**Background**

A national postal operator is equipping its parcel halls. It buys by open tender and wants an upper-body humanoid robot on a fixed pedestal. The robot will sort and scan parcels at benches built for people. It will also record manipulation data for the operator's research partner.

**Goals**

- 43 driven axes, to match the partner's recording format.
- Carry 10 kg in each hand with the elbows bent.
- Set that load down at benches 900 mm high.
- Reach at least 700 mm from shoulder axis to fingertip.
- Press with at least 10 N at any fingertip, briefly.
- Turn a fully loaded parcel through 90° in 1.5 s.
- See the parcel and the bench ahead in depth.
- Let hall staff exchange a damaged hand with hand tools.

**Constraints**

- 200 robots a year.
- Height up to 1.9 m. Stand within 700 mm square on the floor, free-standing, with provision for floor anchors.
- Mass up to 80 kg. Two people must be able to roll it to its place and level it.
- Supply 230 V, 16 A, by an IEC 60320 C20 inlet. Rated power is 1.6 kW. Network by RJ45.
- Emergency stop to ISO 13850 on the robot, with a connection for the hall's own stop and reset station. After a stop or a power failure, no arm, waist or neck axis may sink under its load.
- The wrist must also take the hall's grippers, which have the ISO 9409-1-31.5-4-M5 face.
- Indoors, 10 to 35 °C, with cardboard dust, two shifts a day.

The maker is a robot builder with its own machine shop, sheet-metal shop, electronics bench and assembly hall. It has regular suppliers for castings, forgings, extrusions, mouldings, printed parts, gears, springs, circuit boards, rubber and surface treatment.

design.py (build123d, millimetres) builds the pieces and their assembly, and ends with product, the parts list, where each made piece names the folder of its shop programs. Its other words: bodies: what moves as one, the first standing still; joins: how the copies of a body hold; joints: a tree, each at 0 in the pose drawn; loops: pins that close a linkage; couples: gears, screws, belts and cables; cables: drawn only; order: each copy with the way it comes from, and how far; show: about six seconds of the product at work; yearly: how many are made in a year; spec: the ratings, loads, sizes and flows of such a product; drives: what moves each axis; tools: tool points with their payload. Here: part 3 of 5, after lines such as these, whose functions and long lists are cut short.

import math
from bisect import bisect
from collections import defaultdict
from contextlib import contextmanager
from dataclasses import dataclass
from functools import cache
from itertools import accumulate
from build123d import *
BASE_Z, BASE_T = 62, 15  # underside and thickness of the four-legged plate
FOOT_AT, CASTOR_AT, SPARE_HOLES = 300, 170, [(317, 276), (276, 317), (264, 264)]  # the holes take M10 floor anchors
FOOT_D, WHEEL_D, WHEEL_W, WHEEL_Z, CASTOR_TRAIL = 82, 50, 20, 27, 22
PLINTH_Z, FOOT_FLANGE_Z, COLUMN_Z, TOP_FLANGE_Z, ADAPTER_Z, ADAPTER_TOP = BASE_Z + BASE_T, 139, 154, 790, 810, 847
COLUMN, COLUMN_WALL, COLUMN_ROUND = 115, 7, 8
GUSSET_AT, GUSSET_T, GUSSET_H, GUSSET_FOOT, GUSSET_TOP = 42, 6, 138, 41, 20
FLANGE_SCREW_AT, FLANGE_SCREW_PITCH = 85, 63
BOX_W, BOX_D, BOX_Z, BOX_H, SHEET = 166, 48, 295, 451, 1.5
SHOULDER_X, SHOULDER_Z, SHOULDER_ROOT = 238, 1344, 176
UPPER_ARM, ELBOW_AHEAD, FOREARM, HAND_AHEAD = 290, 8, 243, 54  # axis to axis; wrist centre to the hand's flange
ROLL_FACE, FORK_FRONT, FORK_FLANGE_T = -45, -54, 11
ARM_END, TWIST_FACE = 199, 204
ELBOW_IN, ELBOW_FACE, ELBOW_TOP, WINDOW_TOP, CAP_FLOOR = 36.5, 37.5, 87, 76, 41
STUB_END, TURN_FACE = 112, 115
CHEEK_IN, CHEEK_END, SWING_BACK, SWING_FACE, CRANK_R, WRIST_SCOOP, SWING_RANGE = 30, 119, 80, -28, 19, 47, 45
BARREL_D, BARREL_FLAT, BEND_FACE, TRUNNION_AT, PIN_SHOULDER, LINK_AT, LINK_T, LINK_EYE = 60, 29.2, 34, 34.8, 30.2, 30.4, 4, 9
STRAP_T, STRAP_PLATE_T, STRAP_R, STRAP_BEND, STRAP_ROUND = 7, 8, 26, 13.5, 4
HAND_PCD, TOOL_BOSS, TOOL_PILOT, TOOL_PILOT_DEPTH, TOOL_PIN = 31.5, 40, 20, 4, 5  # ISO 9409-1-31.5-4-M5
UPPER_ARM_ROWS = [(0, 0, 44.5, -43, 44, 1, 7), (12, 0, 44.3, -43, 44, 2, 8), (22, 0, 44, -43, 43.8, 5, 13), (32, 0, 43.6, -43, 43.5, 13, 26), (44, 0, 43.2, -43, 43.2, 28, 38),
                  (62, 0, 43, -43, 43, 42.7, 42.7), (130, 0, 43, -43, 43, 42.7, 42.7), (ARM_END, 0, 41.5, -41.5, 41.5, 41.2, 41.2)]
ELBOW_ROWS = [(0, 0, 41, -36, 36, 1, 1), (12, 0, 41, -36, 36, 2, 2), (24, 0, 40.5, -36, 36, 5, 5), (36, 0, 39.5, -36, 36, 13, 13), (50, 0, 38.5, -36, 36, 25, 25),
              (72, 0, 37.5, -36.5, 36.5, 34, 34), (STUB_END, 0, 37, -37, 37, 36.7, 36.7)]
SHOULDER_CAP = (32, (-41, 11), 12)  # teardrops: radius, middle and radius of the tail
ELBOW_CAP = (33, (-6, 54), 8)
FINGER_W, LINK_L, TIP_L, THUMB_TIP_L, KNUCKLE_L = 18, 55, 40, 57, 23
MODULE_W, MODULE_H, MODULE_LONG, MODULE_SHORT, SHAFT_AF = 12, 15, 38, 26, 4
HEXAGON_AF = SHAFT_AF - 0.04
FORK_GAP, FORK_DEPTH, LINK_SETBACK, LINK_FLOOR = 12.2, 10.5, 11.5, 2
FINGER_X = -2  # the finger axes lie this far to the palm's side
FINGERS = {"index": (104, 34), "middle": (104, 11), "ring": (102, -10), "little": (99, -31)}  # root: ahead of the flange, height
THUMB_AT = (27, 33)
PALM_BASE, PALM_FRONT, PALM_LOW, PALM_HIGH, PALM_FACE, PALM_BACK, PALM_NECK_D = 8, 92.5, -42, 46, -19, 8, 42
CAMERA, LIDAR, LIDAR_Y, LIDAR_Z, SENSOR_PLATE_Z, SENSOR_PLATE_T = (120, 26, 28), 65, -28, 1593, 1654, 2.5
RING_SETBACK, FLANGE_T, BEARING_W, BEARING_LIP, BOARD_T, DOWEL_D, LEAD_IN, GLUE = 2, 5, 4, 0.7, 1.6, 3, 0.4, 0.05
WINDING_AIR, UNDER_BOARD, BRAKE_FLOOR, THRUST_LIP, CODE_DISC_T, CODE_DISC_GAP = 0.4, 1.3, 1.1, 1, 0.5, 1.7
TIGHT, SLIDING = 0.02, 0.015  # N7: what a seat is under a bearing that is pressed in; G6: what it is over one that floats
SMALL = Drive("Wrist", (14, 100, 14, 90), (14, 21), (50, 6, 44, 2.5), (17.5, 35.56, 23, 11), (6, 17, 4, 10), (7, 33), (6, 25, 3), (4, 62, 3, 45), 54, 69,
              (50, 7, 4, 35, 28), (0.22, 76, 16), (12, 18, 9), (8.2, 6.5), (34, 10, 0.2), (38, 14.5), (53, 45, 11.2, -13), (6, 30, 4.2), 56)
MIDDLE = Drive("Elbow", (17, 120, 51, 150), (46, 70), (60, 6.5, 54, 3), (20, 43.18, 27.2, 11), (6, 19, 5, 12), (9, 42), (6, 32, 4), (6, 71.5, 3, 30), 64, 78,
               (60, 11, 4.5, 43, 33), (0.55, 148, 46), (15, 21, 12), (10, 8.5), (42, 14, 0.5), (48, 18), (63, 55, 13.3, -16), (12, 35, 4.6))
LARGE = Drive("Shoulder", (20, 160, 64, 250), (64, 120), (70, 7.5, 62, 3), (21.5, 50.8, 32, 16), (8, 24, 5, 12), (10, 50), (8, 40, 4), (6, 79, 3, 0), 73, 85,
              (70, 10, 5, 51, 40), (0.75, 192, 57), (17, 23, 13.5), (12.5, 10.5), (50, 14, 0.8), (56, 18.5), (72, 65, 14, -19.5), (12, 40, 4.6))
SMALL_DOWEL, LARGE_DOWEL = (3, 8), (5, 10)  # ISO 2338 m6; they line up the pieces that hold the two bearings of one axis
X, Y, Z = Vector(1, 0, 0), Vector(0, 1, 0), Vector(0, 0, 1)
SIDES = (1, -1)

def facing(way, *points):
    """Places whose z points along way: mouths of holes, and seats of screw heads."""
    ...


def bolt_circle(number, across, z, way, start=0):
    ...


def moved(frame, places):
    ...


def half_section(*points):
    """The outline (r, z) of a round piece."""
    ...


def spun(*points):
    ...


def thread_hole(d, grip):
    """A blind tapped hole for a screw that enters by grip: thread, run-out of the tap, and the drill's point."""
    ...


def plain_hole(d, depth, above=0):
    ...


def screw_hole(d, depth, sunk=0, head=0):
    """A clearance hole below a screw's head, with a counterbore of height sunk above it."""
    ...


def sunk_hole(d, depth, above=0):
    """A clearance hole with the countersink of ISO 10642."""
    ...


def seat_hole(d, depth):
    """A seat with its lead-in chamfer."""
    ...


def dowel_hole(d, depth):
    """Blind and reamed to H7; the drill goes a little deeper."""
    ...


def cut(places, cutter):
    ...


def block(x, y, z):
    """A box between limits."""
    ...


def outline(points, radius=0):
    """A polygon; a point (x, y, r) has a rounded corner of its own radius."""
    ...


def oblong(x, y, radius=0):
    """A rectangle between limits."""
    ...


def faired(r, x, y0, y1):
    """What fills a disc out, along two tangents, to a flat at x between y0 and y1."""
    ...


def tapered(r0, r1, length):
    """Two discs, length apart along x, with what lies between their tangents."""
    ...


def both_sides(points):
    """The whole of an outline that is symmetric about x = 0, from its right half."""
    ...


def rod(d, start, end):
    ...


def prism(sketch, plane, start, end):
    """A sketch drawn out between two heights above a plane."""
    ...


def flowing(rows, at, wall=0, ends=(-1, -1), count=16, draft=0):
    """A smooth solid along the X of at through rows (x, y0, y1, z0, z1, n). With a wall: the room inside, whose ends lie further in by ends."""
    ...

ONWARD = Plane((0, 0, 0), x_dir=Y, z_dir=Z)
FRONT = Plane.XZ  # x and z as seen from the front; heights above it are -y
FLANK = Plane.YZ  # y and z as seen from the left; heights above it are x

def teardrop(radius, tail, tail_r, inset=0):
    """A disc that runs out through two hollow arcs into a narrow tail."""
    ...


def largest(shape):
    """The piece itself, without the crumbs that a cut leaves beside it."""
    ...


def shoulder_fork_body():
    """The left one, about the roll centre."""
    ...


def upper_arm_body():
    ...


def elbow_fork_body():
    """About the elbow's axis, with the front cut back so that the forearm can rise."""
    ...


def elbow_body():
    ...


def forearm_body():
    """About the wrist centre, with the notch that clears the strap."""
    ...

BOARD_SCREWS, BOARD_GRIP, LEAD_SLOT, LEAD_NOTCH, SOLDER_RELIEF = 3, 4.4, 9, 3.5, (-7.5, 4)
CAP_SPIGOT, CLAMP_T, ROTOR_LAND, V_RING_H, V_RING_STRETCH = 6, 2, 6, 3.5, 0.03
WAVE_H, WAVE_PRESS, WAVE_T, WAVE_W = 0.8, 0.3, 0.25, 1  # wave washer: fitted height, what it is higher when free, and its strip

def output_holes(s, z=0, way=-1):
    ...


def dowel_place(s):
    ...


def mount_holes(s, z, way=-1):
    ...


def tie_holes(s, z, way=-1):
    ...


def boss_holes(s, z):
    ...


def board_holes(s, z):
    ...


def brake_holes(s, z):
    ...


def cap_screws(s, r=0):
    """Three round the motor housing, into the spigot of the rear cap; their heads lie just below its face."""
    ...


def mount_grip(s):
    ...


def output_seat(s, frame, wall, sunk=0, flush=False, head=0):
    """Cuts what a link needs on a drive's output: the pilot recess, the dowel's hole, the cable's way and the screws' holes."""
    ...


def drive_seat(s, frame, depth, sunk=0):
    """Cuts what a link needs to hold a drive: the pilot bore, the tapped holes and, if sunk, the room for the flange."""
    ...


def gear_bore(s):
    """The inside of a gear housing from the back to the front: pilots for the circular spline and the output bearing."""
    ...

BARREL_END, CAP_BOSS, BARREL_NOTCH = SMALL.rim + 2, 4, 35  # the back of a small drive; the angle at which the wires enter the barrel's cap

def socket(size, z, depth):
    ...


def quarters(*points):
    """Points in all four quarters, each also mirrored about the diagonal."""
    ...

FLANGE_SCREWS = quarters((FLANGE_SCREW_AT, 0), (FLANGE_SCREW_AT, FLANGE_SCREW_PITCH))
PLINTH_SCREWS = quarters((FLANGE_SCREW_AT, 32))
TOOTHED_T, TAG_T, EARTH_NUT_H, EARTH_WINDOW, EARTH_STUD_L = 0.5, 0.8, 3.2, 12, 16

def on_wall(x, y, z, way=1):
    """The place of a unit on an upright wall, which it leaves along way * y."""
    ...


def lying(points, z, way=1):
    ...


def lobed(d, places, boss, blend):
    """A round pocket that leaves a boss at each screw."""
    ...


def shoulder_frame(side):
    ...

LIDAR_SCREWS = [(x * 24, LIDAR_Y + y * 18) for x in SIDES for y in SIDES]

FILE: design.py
def make_lidar():
    """It hangs upside down."""
    body, r = LIDAR_Z + 29, 22
    with BuildPart() as lidar:
        add(prism(oblong((-LIDAR / 2, LIDAR / 2), (LIDAR_Y - LIDAR / 2, LIDAR_Y + LIDAR / 2), 6), Plane.XY, body, SENSOR_PLATE_Z))
        add(rod(2 * r + 8, (0, LIDAR_Y, LIDAR_Z + r), (0, LIDAR_Y, body)))
        with Locations((0, LIDAR_Y, LIDAR_Z + r)):
            Sphere(r)
        cut(lying(LIDAR_SCREWS, SENSOR_PLATE_Z), plain_hole(3, 7))
    return lidar.part


# ================================================================ arm: each link's origin is the centre of its joint
ARM_ROLL = Plane((0, ROLL_FACE, 0), x_dir=X, z_dir=Y).location  # frames of the drives
ARM_TWIST = Plane((0, 0, -TWIST_FACE), x_dir=X, z_dir=Z).location
ELBOW = Plane((ELBOW_FACE, 0, 0), x_dir=-Z, z_dir=-X).location
TURN = Plane((0, -TURN_FACE, 0), x_dir=X, z_dir=Y).location
SWING = Plane((SWING_FACE, SWING_BACK, 0), x_dir=-Z, z_dir=X).location
CRANK = SWING * Rot(0, 0, 30)
BEND = Plane((0, 0, BEND_FACE), x_dir=-X, z_dir=-Z).location
TO_ELBOW, TO_WRIST = Pos(0, -ELBOW_AHEAD, -UPPER_ARM), Pos(0, -FOREARM, 0)
FORK_IN = SHOULDER_ROOT - SHOULDER_X
SHOULDER_CAP_FLOOR = FORK_FRONT + 2.5
SHOULDER_CAP_AT = Plane((0, SHOULDER_CAP_FLOOR, 0), x_dir=X, z_dir=-Y).location
WINDOW_DEPTH = 28  # of the elbow fork's pocket, behind the elbow's axis
LUG_X, LUG_Z, IDLER_SLOT, ELBOW_HOLE, FORK_HOLE = -27, 51, (3, 44), (6, 53.5), (-46, 11)
FORK_GROOVE_W, FORK_GROOVE_BEND = 7.6, (-FORK_HOLE[1] / math.tan(math.pi / LARGE.output[0]), FORK_HOLE[1])  # the wires pass between two screws
IDLER_SCREWS, IDLER_DOWELS, IDLER_DOWEL_IN = [(8, 58), (25, 58)], [(16.5, 56), (8, 81)], 5.3
JOURNAL = (68, 70, 3)  # plain bearing opposite the elbow drive: bore, outside, width
TRUNNION, TRUNNION_SHOULDER = (17, 26, 5), 9.6  # bearing 6803
PIN_SLEEVE, LINK_BUSH, PIN_FILLET, PIN_BOSS, LINK_BAR = (8, 10, 4), (10, 12, LINK_T), 0.5, 6.5, 6.5  # each eye of the swing link runs on a hardened sleeve
EYE_PLAY, LINK_CHAMFER, ROOM_CHAMFER = 0.5, 1.6, 2  # the link and its room are chamfered under the cheek's rounded edge
PIN_D = PIN_SLEEVE[0] + 0.02
BARREL_PIN, CRANK_PIN = facing(-X, (-PIN_SHOULDER, 0, -CRANK_R))[0], facing(-Z, (CRANK_R, 0, -SWING_FACE - PIN_SHOULDER))[0]
DUCT_D, DUCT_L, DUCT_Y, DUCT_TOP = 5, 24, STRAP_PLATE_T - STRAP_T / 2 - HAND_AHEAD, 28  # the hand's wires run inside the strap's plate, out of the cheeks' way
CHEEK_SCREWS = {1: [(48, 14), (48, -14), (113, 12), (113, -12)], -1: [(48, 14), (49.3, 0), (113, 12), (113, -12)]}  # the link passes below the second one
CHEEK_DOWELS, CHEEK_DOWEL_IN = {1: [(49, 21.5), (109.5, -19.5)], -1: [(49, 21.5), (114, 0)]}, 4.5
CHEEK_SEAT, CHEEK_ROUND, CHEEK_ROOM, WIRE_WAY = CHEEK_IN + 3, 42, 27, (-4.2, 4.2)
TOOL_FACE = on_wall(0, -HAND_AHEAD, 0, -1)
SNAP_CUTTER, SNAP_H, SNAP_DEPTH, SNAP_CATCH, SNAP_BEAM = 12, 1, 0.6, 0.35, (16, 1.2)  # covers snap into scallops from a disc cutter
COVER_SKIRT, COVER_SNAPS = 3, (0, 120, 240)
ARM_PLUG_D, ARM_PLUG_NOSE, ARM_PLUG_Z, ARM_SOCKET_Z, ARM_PLUG_ROOM = 7.5, 6, (-1, 9), (3, 17), 20  # the arm's bus parts here, under the shoulder cap
COVER_SEAT = facing(Y, (0, UPPER_ARM_ROWS[0][4] - COVER_SKIRT, 0))[0]


def tool_screws(z):
    return bolt_circle(4, HAND_PCD, z, 1, 45)


def tool_pin(way):
    return bolt_circle(1, HAND_PCD, 0, way, 270)


def elbow_cap_at(side):
    return Plane((side * CAP_FLOOR, 0, 0), x_dir=Y * side, z_dir=X * side).location


def cap_shape(cap, mirrored):
    radius, (x, y), tail_r = cap
    return radius, (-x if mirrored else x, y), tail_r


def cap_snaps(shape):
    """The radius of a teardrop, and the angles of its three snaps."""
    radius, (x, y), _ = shape
    return radius, [math.degrees(math.atan2(y, x)) + turn for turn in (-75, 75, 180)]


def scallops(floor, radius, turns):
    """Where the disc cutter's face stands for each."""
    return [floor * Rot(0, 0, turn) * Pos(radius + SNAP_DEPTH - SNAP_CUTTER / 2, 0, 0) for turn in turns]


def cut_scallops(places):
    cut(places, Solid.make_cylinder(SNAP_CUTTER / 2, SNAP_H))


def add_snaps(floor, radius, turns):
    """Slits and thins a cover's wall into beams, each with a barb at its middle."""
    (length, thick), r = SNAP_BEAM, SNAP_CUTTER / 2 - 0.2
    barb = Pos(radius + SNAP_CATCH - r, 0, 0) * spun((0, 0.1), (r - 0.6, 0.1), (r, SNAP_H - 0.3), (r, SNAP_H - 0.1), (0, SNAP_H - 0.1))
    span = lambda low: block((radius - 13, radius + 1), (-length / 2, length / 2), (low, thick + 0.5))
    places = [floor * Rot(0, 0, turn) for turn in turns]
    with Locations(*places):
        add(barb)
    cut(places, span(0) & Solid.make_cylinder(radius - 0.15 - thick, 2 * thick))
    cut(places, span(thick))


def make_cap(cap, mirrored, rim, rise, room):
    """A domed teardrop, hollow over the screws and the wires."""
    shape = cap_shape(cap, mirrored)
    with BuildPart() as cover:
        extrude(teardrop(*shape, 0.15), rim)
        loft([Pos(0, 0, rim + rise * high) * teardrop(*shape, inset) for inset, high in ((0.15, 0), (2.2, 0.32), (6, 0.6), (12, 0.85), (20, 1))])
        extrude(teardrop(*shape, 2.2), room, mode=Mode.SUBTRACT)
        extrude(teardrop(*shape, 6), room + 0.8, mode=Mode.SUBTRACT)
        add_snaps(Location(), *cap_snaps(shape))
    return cover.part


def make_left_shoulder_cap():
    return make_cap(SHOULDER_CAP, False, 3, 3.5, 2.6)


def make_right_shoulder_cap():
    return make_cap(SHOULDER_CAP, True, 3, 3.5, 2.6)


def make_elbow_cap(side):
    return make_cap(ELBOW_CAP, side > 0, 2.6, 3, 2.4)


def shoulder_scallops(side):
    return scallops(SHOULDER_CAP_AT, *cap_snaps(cap_shape(SHOULDER_CAP, side < 0)))


def elbow_scallops(side):
    return scallops(elbow_cap_at(side), *cap_snaps(cap_shape(ELBOW_CAP, side > 0)))


def cover_scallops():
    return scallops(COVER_SEAT, LARGE.body / 2, COVER_SNAPS)


@cache
def make_left_shoulder_fork():
    pitch, inner, flange = Pos(-SHOULDER_X, 0, -SHOULDER_Z) * shoulder_frame(1), ROLL_FACE + 1, FORK_IN - 1 + FORK_FLANGE_T
    with BuildPart() as fork:
        add(shoulder_fork_body())
        add(prism(outline([(flange, inner, 8.5), (60, inner), (60, 60), (flange, 60)]), Plane.XY, -60, 60), mode=Mode.SUBTRACT)
        add(prism(outline([(flange, -60), (flange, -22, 8), (-36, -20, 8), (-22, -60)]), FRONT, 20, 60), mode=Mode.SUBTRACT)  # the notch under the cheek
        add(prism(teardrop(*SHOULDER_CAP), Plane(SHOULDER_CAP_AT), 0, 6), mode=Mode.SUBTRACT)
        output_seat(LARGE, pitch, 5.5, 4.5)
        output_seat(LARGE, ARM_ROLL, ROLL_FACE - SHOULDER_CAP_FLOOR)
        cut([ARM_ROLL], plain_hole(ARM_PLUG_ROOM, ROLL_FACE - SHOULDER_CAP_FLOOR))
        cut_scallops(shoulder_scallops(1))
        with BuildSketch(FRONT.offset(-SHOULDER_CAP_FLOOR), mode=Mode.PRIVATE) as groove:
            for start, end in ((Vector(), Vector(FORK_GROOVE_BEND)), (Vector(FORK_GROOVE_BEND), Vector(FORK_HOLE))):
                SlotCenterPoint((start + end) / 2, end, FORK_GROOVE_W)
        extrude(groove.sketch, -2.5, mode=Mode.SUBTRACT)
        cut(facing(-Y, (FORK_HOLE[0], SHOULDER_CAP_FLOOR, FORK_HOLE[1])), plain_hole(8.5, 16))
    return fork.part


def make_right_shoulder_fork():
    with BuildPart() as fork:
        add(mirror(make_left_shoulder_fork(), Plane.YZ, mode=Mode.PRIVATE))
    return fork.part


def keyed_nose(play, start, end):
    """The arm plug's nose: round, with a flat that keys it."""
    return rod(ARM_PLUG_NOSE + play, (0, 0, start), (0, 0, end)) & block((-5, 5), (-5, ARM_PLUG_NOSE / 2 - 0.6 + play / 2), (start, end))


def make_arm_socket():
    """In the frame of the roll drive; its collar sits in the bore of the output."""
    r, collar, (front, back) = ARM_PLUG_D / 2, LARGE.cup[3] / 2 + 0.02, ARM_SOCKET_Z
    with BuildPart() as housing:
        revolve(half_section((0, front), (collar, front), (collar, front + 3.5), (collar - 0.5, front + 4), (r, front + 4), (r, back), (0, back)), Axis.Z)
        add(keyed_nose(0, front, ARM_PLUG_Z[1]), mode=Mode.SUBTRACT)
    return housing.part


def make_arm_plug():
    with BuildPart() as plug:
        add([rod(ARM_PLUG_D, (0, 0, ARM_PLUG_Z[0]), (0, 0, ARM_SOCKET_Z[0])), keyed_nose(0.02, ARM_SOCKET_Z[0], ARM_PLUG_Z[1])])
    return plug.part


def upper_arm_bore():
    """From the lower end up, r and z: room for the flange, pilot of the twist drive, and the thin sleeve."""
    seat, pilot, flange = MIDDLE.seat - TWIST_FACE, MIDDLE.body / 2, MIDDLE.flange / 2 + 0.2
    return [(flange, -ARM_END), (flange, seat), (pilot + LEAD_IN, seat), (pilot, seat + LEAD_IN), (pilot, seat + 9), (39.4, seat + 27), (40.7, -130), (40.7, -56), (27, -42), (27, -22)]


def upper_arm_blank():
    """Before the sleeve is bored."""
    with BuildPart() as arm:
        add(upper_arm_body())
        drive_seat(LARGE, ARM_ROLL, 80, sunk=LARGE.seat)
        cut_scallops(cover_scallops())
    return arm.part


def make_upper_arm():
    with BuildPart() as arm:
        add(upper_arm_blank())
        revolve(half_section((0, -ARM_END), *upper_arm_bore(), (0, -22)), Axis.Z, mode=Mode.SUBTRACT)
        cut(moved(ARM_TWIST, mount_holes(MIDDLE, MIDDLE.seat)), thread_hole(3, mount_grip(MIDDLE)))
    return arm.part


def make_shoulder_cover():
    r = LARGE.body / 2
    with BuildPart() as cover:
        revolve(half_section((r - 0.15, -COVER_SKIRT), (r - 0.15, 0), (r + 0.5, 0), (r, 0.9), (r - 10, 2.4), (r - 22, 3.3), (0, 3.8), (0, 2), (r - 10, 0.6), (r - 1.8, -0.6),
                             (r - 1.8, -COVER_SKIRT)), Axis.Z)
        add_snaps(Pos(0, 0, -COVER_SKIRT), r, COVER_SNAPS)
    return cover.part


def make_seam_ring(bore, outside, height):
    """The black band in the gap between two links; it is shut in between them, and its lip centres it in the link's mouth."""
    with BuildPart() as ring:
        revolve(half_section((bore / 2 - 0.05, 0.7), (bore / 2 - 0.05, 0), (outside / 2, 0), (outside / 2, -height), (bore / 2 - 4, -height), (bore / 2 - 4, -0.3), (bore / 2 - 1.5, 0.7)), Axis.Z)
    return ring.part


def elbow_cap_recess(side):
    return prism(teardrop(*cap_shape(ELBOW_CAP, side > 0)), Plane(elbow_cap_at(side)), 0, 6)


def idler_dowels(way):
    return facing(X * way, *[(-ELBOW_IN, y, z) for y, z in IDLER_DOWELS])


def make_elbow_fork():
    with BuildPart() as fork:
        add(elbow_fork_body())
        add([block((-60, -ELBOW_IN), (-60, 60), (-50, 100)), block((-50, ELBOW_IN), (-60, 60), (-50, LUG_Z - 4))], mode=Mode.SUBTRACT)
        add(prism(outline([(-ELBOW_IN - 3, 30), (ELBOW_IN, 30), (ELBOW_IN, WINDOW_TOP, 12), (-ELBOW_IN - 3, WINDOW_TOP, 12)]), FRONT, -2, 60), mode=Mode.SUBTRACT)
        add(prism(outline([(-50, 30), (ELBOW_IN, 30), (ELBOW_IN, WINDOW_TOP, 12), (LUG_X, WINDOW_TOP, 8.5), (LUG_X, LUG_Z), (-50, LUG_Z)]), FRONT, -WINDOW_DEPTH, 0), mode=Mode.SUBTRACT)
        add(elbow_cap_recess(1), mode=Mode.SUBTRACT)
        cut_scallops(elbow_scallops(1))
        add(prism(Pos(ELBOW_HOLE) * oblong(WIRE_WAY, (-4.5, 4.5), 2.2), FLANK, 30, 50), mode=Mode.SUBTRACT)  # wires
        output_seat(MIDDLE, TO_ELBOW.inverse() * ARM_TWIST, 6, 6)
        output_seat(MIDDLE, ELBOW, CAP_FLOOR - ELBOW_FACE)
        cut(facing(-X, *[(-ELBOW_IN, y, z) for y, z in IDLER_SCREWS]), thread_hole(4, 5.5))
        cut(idler_dowels(-1), dowel_hole(SMALL_DOWEL[0], IDLER_DOWEL_IN))
    return fork.part


def make_elbow_cheek():
    with BuildPart() as cheek:
        add(largest(elbow_fork_body() & block((-60, -ELBOW_IN), (-60, 60), (-50, 100))))
        add(elbow_cap_recess(-1), mode=Mode.SUBTRACT)
        cut(facing(X, (-ELBOW_IN, 0, 0)), seat_hole(JOURNAL[1] - 2 * TIGHT, JOURNAL[2]))
        cut(facing(X, (-ELBOW_IN, 0, 0)), plain_hole(MIDDLE.board[0] + 0.6, 8))
        cut_scallops(elbow_scallops(-1))
        add(prism(Pos(IDLER_SLOT) * oblong((-3.2, 3.2), (-6, 6), 3.2), FLANK, -50, -30), mode=Mode.SUBTRACT)  # its cap is pushed off through here
        cut(idler_dowels(1), dowel_hole(SMALL_DOWEL[0], SMALL_DOWEL[1] - IDLER_DOWEL_IN + 0.2))
        cut(facing(-X, *[(-CAP_FLOOR, y, z) for y, z in IDLER_SCREWS]), sunk_hole(4, 5, 3))
    return cheek.part


def make_elbow_housing():
    side = ELBOW_ROWS[0][3]
    with BuildPart() as housing:
        add(elbow_body())
        add(rod(JOURNAL[0] - 0.08, (side + 5, 0, 0), (-ELBOW_IN - JOURNAL[2] + 0.2, 0, 0)))
        drive_seat(MIDDLE, ELBOW, 70, sunk=MIDDLE.seat)
        cut([TURN * Pos(0, 0, SMALL.seat)], plain_hole(SMALL.flange + 0.4, SMALL.seat))
        add(prism(lobed(66, mount_holes(SMALL, 0), 4, 8.5), Plane(TURN), SMALL.seat, SMALL.rim + 10), mode=Mode.SUBTRACT)
        cut(moved(TURN, mount_holes(SMALL, SMALL.seat)), thread_hole(3, mount_grip(SMALL)))
        add(rod(36, (-13.5, -60, 0), (-13.5, -20, 0)), mode=Mode.SUBTRACT)  # wires
    return housing.part


def cheek_share(side, gap=0):
    """What a cheek takes of the forearm. Its rear end is round."""
    r = CHEEK_ROUND - gap
    return prism(outline([(-50, -r), (CHEEK_END - gap, -r, r), (CHEEK_END - gap, r, r), (-50, r)]), FLANK, side * CHEEK_IN, side * 60)


def cheek_dowels(side, way):
    return facing(X * way, *[(side * CHEEK_IN, y, z) for y, z in CHEEK_DOWELS[side]])


def make_forearm():
    with BuildPart() as forearm:
        add(forearm_body())
        add([cheek_share(side) for side in SIDES], mode=Mode.SUBTRACT)
        add(rod(2 * WRIST_SCOOP, (-50, 0, 0), (50, 0, 0)), mode=Mode.SUBTRACT)
        add(prism(oblong((-28.3, 28.3), (-28.3, 28.3), 8.5), Plane(SWING), -5, SMALL.seat), mode=Mode.SUBTRACT)
        drive_seat(SMALL, SWING, 60)
        turn = TO_WRIST.inverse() * TURN
        add(rod(33, (0, 0, 0), (0, turn.position.Y - 6, 0)), mode=Mode.SUBTRACT)
        output_seat(SMALL, turn, 6)
        add(prism(oblong((30, CHEEK_END - 2), WIRE_WAY, WIRE_WAY[1]), FLANK, 12, 50), mode=Mode.SUBTRACT)  # wires
        for side in SIDES:
            cut(facing(X * side, *[(side * CHEEK_IN, y, z) for y, z in CHEEK_SCREWS[side]]), thread_hole(2.5, 5))
            cut(cheek_dowels(side, side), dowel_hole(SMALL_DOWEL[0], CHEEK_DOWEL_IN))
    return largest(forearm.part)

def forearm_cheek(side):
    seat = TRUNNION_AT + TRUNNION[2] - CHEEK_IN
    with BuildPart() as cheek:
        add(largest(forearm_body() & cheek_share(side, 0.2)))
        for d, depth in ((2 * CHEEK_ROOM, TRUNNION_AT - CHEEK_IN), (TRUNNION[1] - TIGHT, seat), (TRUNNION[1] - 3, seat + 0.3)):
            cut(facing(X * -side, (side * CHEEK_IN, 0, 0)), plain_hole(d, depth))
        cut(facing(X * side, *[(side * CHEEK_SEAT, y, z) for y, z in CHEEK_SCREWS[side]]), screw_hole(2.5, 3, 10))
        cut(cheek_dowels(side, -side), dowel_hole(SMALL_DOWEL[0], SMALL_DOWEL[1] - CHEEK_DOWEL_IN + 0.3))
    return cheek.part


def make_board_cheek():
    """It covers the swing drive's board, and the coil of wires round the trunnion."""
    deep = 9.9
    with BuildPart() as cheek:
        add(forearm_cheek(1))
        for d, depth in ((SMALL.body + 0.6, deep - 0.9), (SMALL.body - 7, deep)):
            cut(facing(-X, (CHEEK_IN, SWING_BACK, 0)), plain_hole(d, depth))
        for span, depth in (((18, 60), TRUNNION_AT - CHEEK_IN), ((39, 108.5), deep), ((90, 113), deep - 1.4)):
            add(prism(oblong(span, WIRE_WAY, WIRE_WAY[1]), FLANK, 20, CHEEK_IN + depth), mode=Mode.SUBTRACT)
    return cheek.part


def make_link_cheek():
    """It covers the swing crank and the link, and is hollowed further where the link's eyes swing."""
    reach, depth, swept = CRANK_R + LINK_EYE + EYE_PLAY, TRUNNION_AT - CHEEK_IN, SWING_RANGE + 5
    rear_path = CenterArc((SWING_BACK, 0), CRANK_R, -90 - swept, 2 * swept)
    with BuildSketch() as room:
        with Locations((SWING_BACK, 0)):
            Circle(CHEEK_ROOM)
        add(oblong((0, SWING_BACK), (-CHEEK_ROOM, -9.5)))
        SlotArc(rear_path, 2 * (LINK_EYE + EYE_PLAY))
    with BuildPart() as cheek:
        add(forearm_cheek(-1))
        add(prism(room.sketch, FLANK, -20, -TRUNNION_AT), mode=Mode.SUBTRACT)
        cut(facing(X, (-CHEEK_IN, 0, 0)), spun((0, 0), (reach, 0), (reach, ROOM_CHAMFER - depth), (reach - ROOM_CHAMFER, -depth), (0, -depth)))
    return cheek.part


def link_pin():
    """It grows out of its shoulder with a fillet, and is 0.02 over its sleeve's bore."""
    r, length = PIN_D / 2, PIN_SLEEVE[2]
    side = outline([(0, -0.5), (r + PIN_FILLET, -0.5), (r + PIN_FILLET, 0), (r, 0, PIN_FILLET), (r, length - 0.3), (r - 0.3, length), (0, length)])
    return Solid.revolve(Rot(90, 0, 0) * side, 360, Axis.Z)


def make_pin_sleeve():
    """Its bore is chamfered at both ends, to clear the pin's fillet."""
    bore, r, length = PIN_SLEEVE[0] / 2, PIN_SLEEVE[1] / 2 - 0.02, PIN_SLEEVE[2]
    with BuildPart() as sleeve:
        revolve(half_section((bore + PIN_FILLET, 0), (r, 0), (r, length), (bore + PIN_FILLET, length), (bore, length - PIN_FILLET), (bore, PIN_FILLET)), Axis.Z)
    return sleeve.part


def make_swing_crank():
    """In the frame of the swing drive."""
    top = SWING_FACE + PIN_SHOULDER
    with BuildPart() as crank:
        add(prism(tapered(SMALL.ring[1] / 2 + 1, PIN_BOSS, CRANK_R), Plane.XY, -top, 0))
        with Locations(CRANK_PIN):
            add(link_pin())
        add(rod(SMALL.cup[3] - 0.03, (0, 0, 0), (0, 0, 2)))
        cut(moved(Rot(0, 0, 30), output_holes(SMALL, -top)), sunk_hole(3, top))
        cut(moved(Rot(0, 0, 30), dowel_place(SMALL)), plain_hole(DOWEL_D + 0.1, top))
    return crank.part


def make_swing_link():
    """Of plate that is sold tempered to 30 HRC. Its chamfered face lies toward the cheek."""
    with BuildSketch() as shape:
        with Locations((0, 0), (SWING_BACK, 0)):
            Circle(LINK_EYE)
        add(oblong((0, SWING_BACK), (-LINK_BAR / 2, LINK_BAR / 2)))
        fillet(shape.vertices().filter_by(lambda v: abs(abs(v.Y) - LINK_BAR / 2) < 0.01), 6)
    with BuildPart() as link:
        extrude(shape.sketch, LINK_T)
        chamfer(link.edges().group_by(Axis.Z)[0], LINK_CHAMFER)
        cut(lying([(0, 0), (SWING_BACK, 0)], LINK_T), plain_hole(LINK_BUSH[1], LINK_T))
    return link.part


def make_wrist_barrel():
    """It is the gear housing of the bend drive, and swings on two trunnions."""
    s, ring = SMALL, (SMALL.body - 1) / 2
    room = [(0, BARREL_END), (s.body / 2 + 0.15, BARREL_END), (s.body / 2 + 0.15, s.web + 1.5), *gear_bore(s), (ring, RING_SETBACK + LEAD_IN), (ring + LEAD_IN, RING_SETBACK), (0, RING_SETBACK)]
    seat, end = TRUNNION[0] / 2 + 0.005, TRUNNION_AT + TRUNNION[2]
    with BuildPart() as barrel:
        add(rod(BARREL_D, (0, 0, BEND_FACE - BARREL_END), (0, 0, BEND_FACE - RING_SETBACK)))
        Box(2 * BARREL_FLAT, 100, 100, mode=Mode.INTERSECT)
        for side in SIDES:
            add(prism(Rot(0, 0, 90 - 90 * side) * faired(BARREL_D / 2, BARREL_FLAT, -10.5, 10.5), Plane.XY, BEND_FACE - BARREL_END, BEND_FACE - RING_SETBACK))
            with Locations(*facing(X * side, (0, 0, 0))):
                add(spun((0, BARREL_FLAT), (TRUNNION_SHOULDER, BARREL_FLAT), (TRUNNION_SHOULDER, TRUNNION_AT), (seat, TRUNNION_AT), (seat, end - LEAD_IN), (seat - LEAD_IN, end), (0, end)))
        add(prism(Rot(0, 0, -90) * tapered(TRUNNION_SHOULDER, PIN_BOSS, CRANK_R), FLANK, -PIN_SHOULDER, -BARREL_FLAT))
        with Locations(BARREL_PIN):
            add(link_pin())
        cut([BEND], spun(*room))
        cut(moved(BEND, tie_holes(s, s.ring_end)), screw_hole(s.spline[3], s.spline_seat - s.ring_end))
    return barrel.part


def duct_mouth():
    return facing(Z, (0, DUCT_Y, DUCT_TOP))


def wrist_strap_blank():
    """Before the duct is drilled."""
    low, top, back, front, r = BEND_FACE - 1, BEND_FACE - 1 + STRAP_T, STRAP_PLATE_T - HAND_AHEAD, 1 - HAND_AHEAD, STRAP_R
    rounded = lambda thick: outline([(-r, -thick), (r, -thick), (r, 0, STRAP_ROUND), (-r, 0, STRAP_ROUND)])
    end = lambda thick: Solid.revolve(Rot(90, 0, 0) * outline([(0, -thick), (r, -thick), (r, 0, STRAP_ROUND), (0, 0)]), 180, Axis.Z)
    knee = Vector(0, front + STRAP_BEND, top - STRAP_BEND)
    with BuildPart() as strap:
        add([Pos(0, 0, top) * end(STRAP_T), prism(Pos(0, top) * rounded(STRAP_T), FRONT, 0, -knee.Y)])
        add(Solid.revolve(FRONT.offset(-knee.Y) * (Pos(0, top) * rounded(STRAP_T)), 90, Axis(knee, X)))
        add([prism(Pos(0, front) * Rot(0, 0, 180) * rounded(back - front), Plane.XY, 0, knee.Z), Plane((0, front, 0), x_dir=-X, z_dir=-Y).location * end(back - front)])
        output_seat(SMALL, BEND, STRAP_T - 1, flush=True)
        add(rod(TOOL_BOSS - 0.02, (0, front, 0), TOOL_FACE.position))
        cut([TOOL_FACE], seat_hole(TOOL_PILOT, TOOL_PILOT_DEPTH))
        cut([TOOL_FACE], plain_hole(9, STRAP_PLATE_T + 1))
        cut(moved(TOOL_FACE, tool_screws(0)), plain_hole(5, STRAP_PLATE_T))
        cut(moved(TOOL_FACE, tool_pin(1)), plain_hole(TOOL_PIN, STRAP_PLATE_T))
        add(prism(oblong((-DUCT_D / 2, DUCT_D / 2), (knee.Y - 3, 0), DUCT_D / 2), Plane.XY, top - 4, 50), mode=Mode.SUBTRACT)  # wires
        add(prism(oblong((-3.2, 3.2), (-60, knee.Y + 2), 3.2), Plane.XY, DUCT_TOP, 50), mode=Mode.SUBTRACT)
    return strap.part


def make_wrist_strap():
    """It reaches from the bend drive's output round the barrel, and is the flange for the hand."""
    with BuildPart() as strap:
        add(wrist_strap_blank())
        cut(duct_mouth(), plain_hole(DUCT_D, DUCT_L + 2))
    return strap.part


# ================================================================ hand: the left one; its origin is the middle of the flange, and the fingers point to -y
HALF_H, LINK_LOW = MODULE_H / 2, -MODULE_H / 2 - LINK_FLOOR
MODULE_SCREW, MODULE_SIDE_SCREW, PAD_SCREW, PAD_LEAD = 17, 22, 24, 16
PALM_FLOOR = FINGER_X - HALF_H
SPREAD_U = FINGERS["index"][0] - KNUCKLE_L
LUG_R, LUG_HALF, LUG_GAP, LUG_END, TOOL_SEAT = 14, 6, 4.6, 19, 3  # the hand's flange has two lugs, to which the palm is screwed under its back cover
PALM_SCREWS = [(13.5, side * 9.3) for side in SIDES]
BIGHT_R, BIGHTS = 2.9, (5, 30)  # the spare wire for a finger's two joints lies in S-bends under the link's cover
BACK_COVER_SCREWS, BACK_COVER_HOLES = [(80, 0.5), (41, 10)], [(u, -36) for u in (78, 82, 86)]
HAND_BOARD, HAND_BOARD_AT, HAND_BOARD_X = (32, 30), (44, -16), -6.5
HAND_SOCKETS = {"arm": (8, -9.3), "little": (-11.2, -10.5), "ring": (-3.3, -10.5), "middle": (-10, 10.5), "index": (0, 10.5), "thumb": (10, 10.5)}
HAND_BOARD_HOLES, HAND_BOARD_GRIP = [(-12.5, 0), (12.5, 0)], 3.4
FINGERTIP = [(5, 9, -9.5, 11), (14, 9, -9.5, 11.2), (26, 8.7, -9.2, 9.8), (34, 7.8, -8.2, 7), (38.3, 5.2, -6, 3.6), (TIP_L, 2.4, -3.6, 1.6)]
THUMB_TIP = [(5, 11.5, -10, 12), (14, 12.5, -11, 13.5), (33, 12.5, -10.5, 13), (47, 11, -9, 9.5), (54.5, 6.5, -6, 4.6), (THUMB_TIP_L, 2.8, -3.8, 1.6)]
BACK_COVER = [(6, -11, 15, 8), (11, -20, 24, 11.5), (22, -31, 35, 14), (38, -39, 43, 14.5), (58, -43, 47, 14), (78, -43, 47, 12.5), (97, -42.5, 46.5, 8.5)]


def hexagon(length, size=HEXAGON_AF):
    """The shaft is pressed into fork and hub alike, and so drives without play."""
    return Pos(-length / 2, 0, 0) * Rot(90, 0, 0) * Rot(0, -90, 0) * socket(size, 0, length)


def make_finger_module(length):
    """Coreless motor, planetary head, right-angle stage and encoder in one case."""
    with BuildPart() as case:
        add(prism(outline([(-length, -HALF_H, 1), (HALF_H, -HALF_H, HALF_H), (HALF_H, HALF_H, HALF_H), (-length, HALF_H, 1)]), FLANK, -MODULE_W / 2, MODULE_W / 2))
        add([rod(8.06, (-7, 0, 0), (7, 0, 0)), rod(11.06, (-2.05, 0, 0), (2.05, 0, 0))], mode=Mode.SUBTRACT)
        cut(facing(-Z, (0, -MODULE_SCREW, -HALF_H)), plain_hole(2, 4))
        for side in SIDES:
            cut(facing(X * side, (side * MODULE_W / 2, -MODULE_SIDE_SCREW, 0)), plain_hole(2, 4))
    return case.part


def make_finger_output():
    with BuildPart() as hub:
        add([rod(8, (0.02 - FORK_GAP / 2, 0, 0), (FORK_GAP / 2 - 0.02, 0, 0)), rod(11, (-2, 0, 0), (2, 0, 0))])
        add(hexagon(FINGER_W), mode=Mode.SUBTRACT)
    return hub.part


def finger_shaft_profile():
    """Its ends are chamfered down to below the flats."""
    half, corner, end = FINGER_W / 2, SHAFT_AF * 0.6, SHAFT_AF / 2 - 0.2
    return [(0, -half), (end, -half), (corner, corner - end - half), (corner, half + end - corner), (end, half), (0, half)]


def make_finger_shaft():
    with BuildPart() as shaft:
        add(hexagon(FINGER_W, SHAFT_AF))
        add(Rot(0, 90, 0) * spun(*finger_shaft_profile()), mode=Mode.INTERSECT)
    return shaft.part


def forked(end, low=LINK_LOW):
    """A bar from a fork at the origin to y = end."""
    side = outline([(-HALF_H, -HALF_H, HALF_H), (HALF_H - 3, -HALF_H, 3.5), (FORK_DEPTH, low), (end, low), (end, HALF_H), (-HALF_H, HALF_H, HALF_H)]) if low < -HALF_H else \
        outline([(-HALF_H, -HALF_H, HALF_H), (end, -HALF_H), (end, HALF_H), (-HALF_H, HALF_H, HALF_H)])
    slot = outline([(-FORK_GAP / 2, -10), (FORK_GAP / 2, -10), (FORK_GAP / 2, FORK_DEPTH, 2.2), (-FORK_GAP / 2, FORK_DEPTH, 2.2)])
    return prism(side, FLANK, -FINGER_W / 2, FINGER_W / 2).cut(prism(slot, Plane.XY, -20, 20), hexagon(FINGER_W + 2))


def make_finger_link():
    """The first link of the middle, ring and little finger; it holds the module of the tip."""
    with BuildPart() as link:
        add(forked(LINK_L - LINK_SETBACK))
        add(block((-FORK_GAP / 2, FORK_GAP / 2), (0, LINK_L), (-HALF_H, 20)), mode=Mode.SUBTRACT)
        add(prism(oblong((-FINGER_W / 2, FINGER_W / 2), (LINK_LOW, 20), 2.5), FRONT, -LINK_L, 10), mode=Mode.INTERSECT)
        cut(facing(-Z, (0, LINK_L - MODULE_SCREW, LINK_LOW)), sunk_hole(2, LINK_FLOOR))
    return link.part


def make_twin_link():
    """The first link of index finger and thumb; it holds two modules, back to back."""
    half, gap = FINGER_W / 2, FORK_GAP / 2
    with BuildPart() as link:
        add(prism(outline([(-half, LINK_LOW, 2.5), (half, LINK_LOW, 2.5), (half, HALF_H), (gap, HALF_H), (gap, -HALF_H), (-gap, -HALF_H), (-gap, HALF_H), (-half, HALF_H)]), FRONT, -LINK_SETBACK, LINK_SETBACK - LINK_L))
        cut(facing(-Z, (0, MODULE_SCREW, LINK_LOW), (0, LINK_L - MODULE_SCREW, LINK_LOW)), sunk_hole(2, LINK_FLOOR))
    return link.part


def make_knuckle():
    """Two forks at right angles: spread and root of the index finger, turn and root of the thumb."""
    fork = forked(KNUCKLE_L / 2 + 1, -HALF_H)
    with BuildPart() as knuckle:
        add([fork, Pos(0, KNUCKLE_L, 0) * Rot(0, 90, 0) * Rot(0, 0, 180) * fork])
    return knuckle.part


TONGUE_R, TONGUE_END, TONGUE_LOW, TONGUE_TOP = 5, 29, -2, 1  # it carries pad and cover


def make_tip_link():
    with BuildPart() as link:
        add([forked(14), prism(outline(both_sides([(TONGUE_R + 2.5, 13), (TONGUE_R + 2.5, 14), (TONGUE_R, 14, 2.2), (TONGUE_R, TONGUE_END)])), Plane.XY, TONGUE_LOW, TONGUE_TOP)])
        cut(facing(Z, (0, PAD_SCREW, TONGUE_TOP)), sunk_hole(2, 3))
        cut(facing(Z, (0, PAD_LEAD, TONGUE_TOP)), screw_hole(2, 3))
    return link.part


def lead_groove(end):
    return block((-1.2, 1.2), (-10, end), (0, HALF_H + 2))


def tip_body(rows):
    return flowing([(y, -half, half, z0, z1, 3) for y, half, z0, z1 in rows], ONWARD, count=12)


def make_tactile_pad(rows):
    """12 x 10 sensing points under rubber."""
    with BuildPart() as pad:
        add(tip_body(rows) & block((-20, 20), (14.1, 60), (-20, TONGUE_TOP - 0.05)))
        add(prism(outline(both_sides([(TONGUE_R + 2.4, 13), (TONGUE_R + 2.4, 14.1), (TONGUE_R + 0.1, 16.4), (TONGUE_R + 0.1, TONGUE_END + 0.1)])), Plane.XY, TONGUE_LOW, 5), mode=Mode.SUBTRACT)
        cut(facing(Z, (0, PAD_SCREW, TONGUE_LOW)), plain_hole(2, 4))
    return pad.part


def make_tip_cover(rows):
    with BuildPart() as cover:
        add(tip_body(rows) & block((-20, 20), (0, 60), (TONGUE_TOP + 0.05, 20)))
        add([block((-20, 20), (0, 14.05), (-20, HALF_H + 0.05)), lead_groove(17.5)], mode=Mode.SUBTRACT)
    return cover.part


def make_link_cover():
    half, low = FINGER_W / 2, HALF_H + 0.05
    with BuildPart() as cover:
        add(prism(outline([(-half, low), (half, low), (half, low + 4, 3.4), (-half, low + 4, 3.4)]), FRONT, 3, 5 - LINK_L))
        add(prism(oblong((-half - 0.1, half + 0.1), (-2.5, LINK_L - 5.5), 4), Plane.XY, 0, 20), mode=Mode.INTERSECT)
        add([lead_groove(LINK_L), prism(oblong((-3.5, 3.5), (LINK_L - 15, LINK_L), 2), Plane.XY, 0, 20)], mode=Mode.SUBTRACT)  # the lead of the tip shows here
        add(prism(oblong((-7.3, 7.3), (BIGHTS[0], LINK_L - 8), 3), Plane.XY, 0, low + 1.9), mode=Mode.SUBTRACT)
    return cover.part


def make_thumb_cover():
    rows = [(LINK_SETBACK - 2, 11, -8, 11.5), (18, 13.5, -10, 14), (34, 14, -10, 14.5), (LINK_L - 7, 12, -8, 12)]
    with BuildPart() as cover:
        add(flowing([(y, -half, half, z0 - 6, z1, 4) for y, half, z0, z1 in rows], ONWARD, count=8) & block((-20, 20), (0, 60), (-3, 20)))
        add([block((-FINGER_W / 2 - 0.05, FINGER_W / 2 + 0.05), (0, 60), (-20, HALF_H + 0.05)), lead_groove(LINK_L)], mode=Mode.SUBTRACT)
        add([block((-20, 20), span, (-20, HALF_H + 0.05)) for span in ((0, LINK_SETBACK + 1), (LINK_L - LINK_SETBACK - 1, 60))], mode=Mode.SUBTRACT)
    return cover.part


def hand_flange_profile():
    r, spigot, back = PALM_NECK_D / 2, TOOL_PILOT / 2 - 0.015, 1 - TOOL_PILOT_DEPTH
    return [(4.5, back), (spigot - LEAD_IN, back), (spigot, back + LEAD_IN), (spigot, 0), (r - LEAD_IN, 0), (r, LEAD_IN), (r, PALM_BASE - LEAD_IN), (r - LEAD_IN, PALM_BASE),
            (LUG_R, PALM_BASE), (LUG_R, LUG_END - 2), (LUG_R - 2, LUG_END), (4.5, LUG_END)]


def lug_holes():
    return facing(X, *[(LUG_HALF, z, u) for u, z in PALM_SCREWS])


def make_hand_flange():
    """The tool's side of ISO 9409-1-31.5-4-M5. Its z points to the fingers."""
    lugs = (PALM_BASE, LUG_END)
    with BuildPart() as flange:
        revolve(half_section(*hand_flange_profile()), Axis.Z)
        add([*[block((side * LUG_HALF, side * 20), (-20, 20), lugs) for side in SIDES], block((-20, 20), (-LUG_GAP, LUG_GAP), lugs)], mode=Mode.SUBTRACT)
        cut(tool_screws(TOOL_SEAT), screw_hole(5, TOOL_SEAT, PALM_BASE - TOOL_SEAT, 9))
        cut(tool_pin(-1), dowel_hole(TOOL_PIN, LARGE_DOWEL[1] / 2))
        cut(lug_holes(), screw_hole(4, 2 * LUG_HALF))
    return flange.part


def ahead(points):
    """Points given as distance from the flange and height, in the plane of the palm."""
    return [(-u, *rest) for u, *rest in points]


def palm_front(more=0):
    """The knuckle line, from the little finger up."""
    ends = [(u - LINK_SETBACK + more, z) for u, z in list(FINGERS.values())[::-1]]
    return [(ends[0][0], PALM_LOW), (ends[0][0], ends[0][1] + 9.5), (ends[1][0], ends[1][1] - 6), (ends[1][0], ends[1][1] + 9.5), (ends[2][0], ends[2][1] - 6)]


def hand_board_at(side):
    return Plane((side * HAND_BOARD_X, -HAND_BOARD_AT[0], HAND_BOARD_AT[1]), x_dir=Y * side, z_dir=X * side).location


def hand_board_holes(side, x):
    return facing(X * side, *[(side * x, -HAND_BOARD_AT[0] - u, HAND_BOARD_AT[1] + z) for u, z in HAND_BOARD_HOLES])


def palm_screws():
    """Seats of the screws that hold the modules."""
    floor = PALM_FLOOR - 2
    return [*[(floor, MODULE_SCREW - u, z) for u, z in list(FINGERS.values())[1:]], (floor, -THUMB_AT[0], THUMB_AT[1] - MODULE_SCREW),
            (FINGER_X - MODULE_W / 2 - 2, MODULE_SIDE_SCREW - SPREAD_U, FINGERS["index"][1])]


@cache
def make_left_palm():
    (thumb_u, thumb_z), index_z, gap = THUMB_AT, FINGERS["index"][1], FORK_GAP / 2
    notch_z, notch_u, (board_u, board_z) = index_z - 13, SPREAD_U - FORK_DEPTH, HAND_BOARD_AT
    with BuildPart() as palm:
        add(prism(outline(ahead([(PALM_BASE, -21, 16), (38, PALM_LOW, 45), (110, PALM_LOW), (110, PALM_HIGH), (38, PALM_HIGH, 45), (PALM_BASE, 25, 16)])), FLANK, PALM_FACE, PALM_BACK))
        fillet(palm.faces().sort_by(Axis.X)[0].edges().filter_by(lambda e: e.center().Y > -109), 5)
        add(prism(outline(ahead([(palm_front()[0][0], -50), *palm_front()[1:], (PALM_FRONT, notch_z), (notch_u, notch_z, 3.5), (notch_u, 50), (120, 50), (120, -50)])), FLANK, -30, 30), mode=Mode.SUBTRACT)
        add(prism(outline([(PALM_FACE - 1, -56), (-11.5, -PALM_FRONT - 1), (PALM_FACE - 1, -PALM_FRONT - 1)]), Plane.XY, -60, 60), mode=Mode.SUBTRACT)
        add(prism(outline(ahead([(0, 60), (0, thumb_z - 13), (thumb_u + 10, thumb_z - 13, 3.2), (thumb_u + 10, thumb_z + 2), (thumb_u + 24, PALM_HIGH + 1), (thumb_u + 24, 60)])), FLANK, -30, 30), mode=Mode.SUBTRACT)
        rooms = [((board_u - 17, board_u + 17), (board_z - 16, board_z + 20)), ((thumb_u - gap, thumb_u + gap), (-8, thumb_z + 10)), ((thumb_u - gap, 62), (-8, 3)), ((48, 62), (-8, index_z - 5)),
                 *[((57, 110), (z - gap, z + gap)) for _, z in list(FINGERS.values())[1:]]]
        add([prism(oblong((-u[0], -u[1]), z, 3.2), FLANK, PALM_FLOOR, 20) for u, z in rooms], mode=Mode.SUBTRACT)
        add(prism(oblong((-51, -110), (index_z - 14, index_z + HALF_H + 0.1), 3.2), FLANK, FINGER_X - MODULE_W / 2, 20), mode=Mode.SUBTRACT)
        cut(hand_board_holes(1, PALM_FLOOR), thread_hole(2, HAND_BOARD_GRIP))
        cut(facing(-X, *palm_screws()), screw_hole(2, 2, 12))
        cut(facing(-X, *[(PALM_BACK - 4, -u, z) for u, z in BACK_COVER_SCREWS]), screw_hole(2.5, 4, 30, 4.8))
        add(prism(oblong((0, -LUG_END - 0.2), (-LUG_R - 0.1, LUG_R + 0.1), 3.2), FLANK, -LUG_HALF, 20), mode=Mode.SUBTRACT)
        add(prism(oblong((-PALM_BASE, -thumb_u), (-4.2, 3)), FLANK, -LUG_HALF, 20), mode=Mode.SUBTRACT)  # wires
        cut(facing(X, *[(-LUG_HALF, -u, z) for u, z in PALM_SCREWS]), thread_hole(4, 8))
    return palm.part


def make_right_palm():
    with BuildPart() as palm:
        add(mirror(make_left_palm(), Plane.YZ, mode=Mode.PRIVATE))
    return palm.part


@cache
def make_left_back_cover():
    centre = PALM_BACK - 3
    dome = lambda wall: flowing([(u, centre - half, centre + half, z0, z1, 3) for u, z0, z1, half in BACK_COVER], Plane((0, 0, 0), x_dir=-Y, z_dir=Z), wall, (wall, -1), 12)
    with BuildPart() as cover:
        add(dome(0).cut(dome(1.8)))
        add([largest(rod(6, (PALM_BACK, -u, z), (30, -u, z)) & dome(0.9)) for u, z in BACK_COVER_SCREWS])
        add(block((-30, PALM_BACK), (0, -110), (-60, 60)), mode=Mode.SUBTRACT)
        add(prism(outline(ahead([(palm_front(6)[0][0], -60), *palm_front(6)[1:], (PALM_FRONT + 6, 60), (120, 60), (120, -60)])), FLANK, 0, 30), mode=Mode.SUBTRACT)
        add(rod(PALM_NECK_D + 0.6, (0, 0, 0), (0, -PALM_BASE - 0.2, 0)), mode=Mode.SUBTRACT)
        cut(facing(-X, *[(PALM_BACK, -u, z) for u, z in BACK_COVER_SCREWS]), plain_hole(1.7, 6))
        cut(facing(-X, *[(PALM_BACK, -u, z) for u, z in BACK_COVER_HOLES]), plain_hole(1.5, 12))
    return cover.part


def make_right_back_cover():
    with BuildPart() as cover:
        add(mirror(make_left_back_cover(), Plane.YZ, mode=Mode.PRIVATE))
    return cover.part


def make_hand_board():
    with BuildPart() as board:
        with BuildSketch():
            RectangleRounded(*HAND_BOARD, 2)
        extrude(amount=BOARD_T)
        cut(lying(HAND_BOARD_HOLES, BOARD_T), plain_hole(2.2, BOARD_T))
    return board.part


# ================================================================ fitting: where each copy lies, what it moves with, and its step in the order of assembly
PLACES, BODIES, SCREWS = defaultdict(list), defaultdict(list), {}
JOINS, JOINTS, COUPLES, LOOPS, DRIVEN, TOOLS, ORDER, FITTED, DIGITS = [], [], [], [], [], [], [[]], {}, {}
SCREW_NAMES = {"ISO4762": "Cap screw M", "ISO7380": "Button screw M", "ISO10642": "Countersunk screw M", "TAPPING": "Tapping screw "}
CAP, BUTTON, SUNK, TAPPING = SCREW_NAMES
HERE = Location()


def numbers(vector):
    return [round(v, 5) + 0 for v in Vector(vector)]


def along(frame, way=Z):
    """A direction of a frame, in the product."""
    return (frame * Pos(way)).position - frame.position


def lay(name, body, at):
    PLACES[name].append(at)
    BODIES[body].append(f"{name}-{len(PLACES[name])}")
    return BODIES[body][-1]


def step(copies, way=None, travel=0):
    """way: where they come from; a list of moves is a path from their place outward."""
    how = {} if way is None else {"path": [numbers(move) for move in way]} if isinstance(way, list) else {"from": numbers(way), "travel": travel}
    ORDER[-1].append({"put": list(copies), **how})


def put(name, body, at, way=None, travel=150, **joins):
    """Lays one copy, and joins it to those named: glue=..., press=..."""
    copy = lay(name, body, at)
    step([copy], way, travel)
    JOINS.extend([copy, other, how] for how, others in joins.items() for other in ([others] if isinstance(others, str) else others))
    return copy


def put_all(name, body, places, way=None, travel=150):
    copies = [lay(name, body, at) for at in places]
    step(copies, way, travel)
    return copies


def screw(kind, d, length, body, places, aside=None):
    """aside: the move that brings them over their holes, where something stands above."""
    name, ways = f"{SCREW_NAMES[kind]}{d}x{length}", defaultdict(list)
    SCREWS[name] = (kind, d, length)
    for at in places:
        ways[tuple(numbers(along(at)))].append(at)
    return [copy for way, alike in ways.items() for copy in put_all(name, body, alike, [Vector(way) * (length + 5), aside] if aside else Vector(way), length + 5)]


@contextmanager
def group(name, way, travel=150):
    """What is fitted inside is built aside, and goes in as one."""
    ORDER.append([])
    yield
    steps = ORDER.pop()
    ORDER[-1].append({"group": name, "steps": steps})
    step([f"@{name}"], way, travel)


def hinge(name, on, moves, at, axis, limits=None):
    JOINTS.append({"name": name, "type": "hinge", "on": on, "moves": moves, "at": numbers(at.position), "axis": numbers(axis), **({"range": list(limits)} if limits else {})})


def bearing(name, at, fixed, turning, way, seat=None, shaft=None):
    outer, inner = lay(f"{name} outer ring", fixed, at), lay(f"{name} inner ring", turning, at)
    step([outer, inner], way, 80)
    JOINS.append([outer, seat, "press"] if seat else [inner, shaft, "press"])
    return outer, inner


def dowels(size, body, mouths, piece, depth=0):
    """They are pressed down to the end of their reamed holes in piece."""
    for at in mouths:
        put(f"Dowel {size[0]}x{size[1]}", body, at * Pos(0, 0, -(depth or size[1] / 2)), along(at), 15, press=piece)


def fit_motor(s, axis, at, body, rotor):
    """Housing, frameless motor, shaft, wave generator, brake and the code disc of the motor's encoder."""
    n, back = s.name, along(at)
    housing = put(f"{n} motor housing", body, at)
    put(f"{n} wave washer", body, at * Pos(0, 0, s.front_bearing - WAVE_H), back)
    stator = put(f"{n} stator", body, at, back, glue=housing)
    with group(f"{axis} rotor", back):
        shaft = put(f"{n} rotor shaft", rotor, at)
        magnets = put(f"{n} rotor", rotor, at, back, glue=shaft)
        bearing(f"{n} rotor bearing", at * Pos(0, 0, s.front_bearing), body, rotor, -back, shaft=shaft)
    with group(f"{axis} rear cap", back):  # a sleeve through the brake presses the inner ring onto the shaft
        put(f"{n} rear cap", body, at)
        bearing(f"{n} rotor bearing", at * Pos(0, 0, s.rear_bearing), body, rotor, back, shaft=shaft)
        step([lay(f"{n} brake", body, at), lay(f"{n} brake disc", rotor, at)], back, 80)
        screw(SUNK, 2, 8, body, moved(at, brake_holes(s, s.nose)))
    screw(SUNK, 2, 5, body, moved(at, cap_screws(s)))
    wave = put(f"{n} wave generator", rotor, at, -back, press=shaft)
    hub = put(f"{n} brake hub", rotor, at, back, press=shaft)
    put(f"{n} motor encoder ring", rotor, at * Pos(0, 0, s.disc_seat), back, glue=hub)
    return stator, magnets, wave

def fit_board(s, at, body, cap=None):
    """The driver board and its screws, which also hold the cap of a drive that has one."""
    boss = CAP_BOSS if cap else 0
    put(f"{s.name} driver board", body, at * Pos(0, 0, s.rim), along(at))
    if cap:
        put(cap, body, at * Pos(0, 0, BARREL_END), along(at))
    screw(BUTTON, 2.5, round(BOARD_GRIP + BOARD_T + boss), body, moved(at, board_holes(s, s.rim + BOARD_T + boss)))


def fit_drive(s, axis, at, body, output, out=None, housed=False):
    """One joint drive, from the output bearing to the encoders."""
    n, back, out, rotor = s.name, along(at), out or at, f"{axis} rotor"
    if not housed:
        put(f"{n} gear housing", body, at)
    outer, flange = lay(f"{n} output bearing outer ring", body, at), lay(f"{n} output bearing inner ring", output, out)
    step([outer, flange], -back, 60)
    put(f"{n} output seal", body, at, -back, 60, press=outer)
    cup = put(f"{n} flexspline", output, out, back)
    tube = put(f"{n} output tube", output, out, back)
    screw(CAP, *s.boss[2:], output, moved(out, boss_holes(s, s.boss_top + CLAMP_T)))
    put(f"{n} tube seal", output, out, back, press=tube)
    put(f"{n} circular spline", body, at, back)
    with group(f"{axis} motor", back):
        stator, magnets, wave = fit_motor(s, axis, at, body, rotor)
    screw(CAP, s.spline[3], s.tie[1], body, moved(at, tie_holes(s, s.tie_head)))
    put(f"{n} output encoder ring", output, out * Pos(0, 0, s.rim - UNDER_BOARD), back, glue=tube)
    FITTED[axis] = {"size": s, "at": at, "body": body, "output": output, "flange": flange, "rotor": rotor, "by": [stator, magnets], "gear": [wave, cup]}
    return FITTED[axis]


def mount_drive(s, axis, at, body, output, out=None, screws=True, cap=None):
    """It is built aside, slides into its link from the front and is screwed on by its flange. A cap is wider than the bore, and follows."""
    with group(f"{axis} drive", -along(at)):
        drive = fit_drive(s, axis, at, body, output, out)
        if not cap:
            fit_board(s, at, body)
    if screws:
        screw(CAP, s.mount[2], FLANGE_T + mount_grip(s), body, moved(at, mount_holes(s, s.seat - FLANGE_T)))
    if cap:
        fit_board(s, at, body, cap)
    return drive


def output_screws(kind, s, length, body, out, wall):
    screw(kind, s.output[2], length, body, moved(out, output_holes(s, -wall)))


def driven(name, on, moves, drive, axis, limits, speed, at=None, geared=None):
    """An axis of the robot; geared names the joint that the reducer turns, if a link lies between."""
    s = drive["size"]
    hinge(name, on, moves, at or drive["at"], axis, limits)
    hinge(drive["rotor"], drive["body"], drive["rotor"], drive["at"], axis)
    COUPLES.append({"follows": drive["rotor"], "drive": geared or name, "ratio": s.gear[1] * (1 if drive["body"] == moves else -1), "between": drive["gear"], "unit": True})
    DRIVEN.append({"joint": name, "by": drive["by"], "rated": s.torque[0], "peak": s.torque[1], "speed": speed, "brake": True})


# ---------------------------------------------------------------- stand
def fit_base():
    put("Base plate", "stand", Pos(0, 0, BASE_Z))
    for k, (x, y) in enumerate(quarters((FOOT_AT, FOOT_AT)), 1):
        with group(f"foot {k}", -Z):
            put("Levelling foot", "stand", Pos(x, y, 0))
            put("Foot nut", "stand", Pos(x, y, BASE_Z - 8), Z)
    for k, (x, y) in enumerate(quarters((CASTOR_AT, CASTOR_AT)), 1):
        fork, wheel, axle = f"castor {k} fork", f"castor {k} wheel", Pos(x, y - CASTOR_TRAIL, WHEEL_Z) * Rot(0, 90, 0)
        step([lay("Castor stem", "stand", Pos(x, y, 0)), lay("Castor fork", fork, Pos(x, y, 0)), lay("Castor wheel", wheel, axle)], -Z, 60)
        put("Castor nut", "stand", Pos(x, y, PLINTH_Z), Z)
        hinge(f"castor {k} swivel", "stand", fork, Pos(x, y, BASE_Z), Z)
        hinge(wheel, fork, wheel, axle, X)
    put("Plinth", "stand", Pos(0, 0, PLINTH_Z), Z)
    screw(CAP, 8, 30, "stand", lying(PLINTH_SCREWS, BASE_Z, -1))
    with group("column", Z):
        flange = put("Foot flange", "stand", Pos(0, 0, FOOT_FLANGE_Z))
        column = put("Column", "stand", Pos(0, 0, COLUMN_Z), Z, weld=flange)
        for turn in (Rot(0, 0, 90 * k) for k in range(4)):
            for side in SIDES:
                put("Gusset", "stand", turn * Plane((COLUMN / 2, side * GUSSET_AT + GUSSET_T / 2, COLUMN_Z), x_dir=X, z_dir=-Y).location, along(turn, X), weld=[column, flange])
        put("Top flange", "stand", Pos(0, 0, TOP_FLANGE_Z), Z, weld=column)
    for out in (X, Y, -X, -Y):
        screw(CAP, 6, 25, "stand", lying([p for p in FLANGE_SCREWS if Vector(p).dot(out) == FLANGE_SCREW_AT], COLUMN_Z), out * 300)


def earth_tags(face, *tags):
    """A toothed washer and a nut lock a stud on bare metal. Each lot of tags is then held by a nut of its own."""
    nut = ("Earth nut", EARTH_NUT_H)
    stack = [("Toothed washer", TOOTHED_T), nut, *[item for number in tags for item in (*[("Earth tag", TAG_T)] * number, nut)]]
    for (name, thick), top in zip(stack, accumulate(thick for _, thick in stack)):
        put(name, "stand", face * Pos(0, 0, top - thick), along(face), 20)


def earth_screw(outside, length, *tags):
    screw(BUTTON, 4, length, "stand", [outside])
    earth_tags(outside * Pos(0, 0, -SHEET) * Rot(180, 0, 0), *tags)
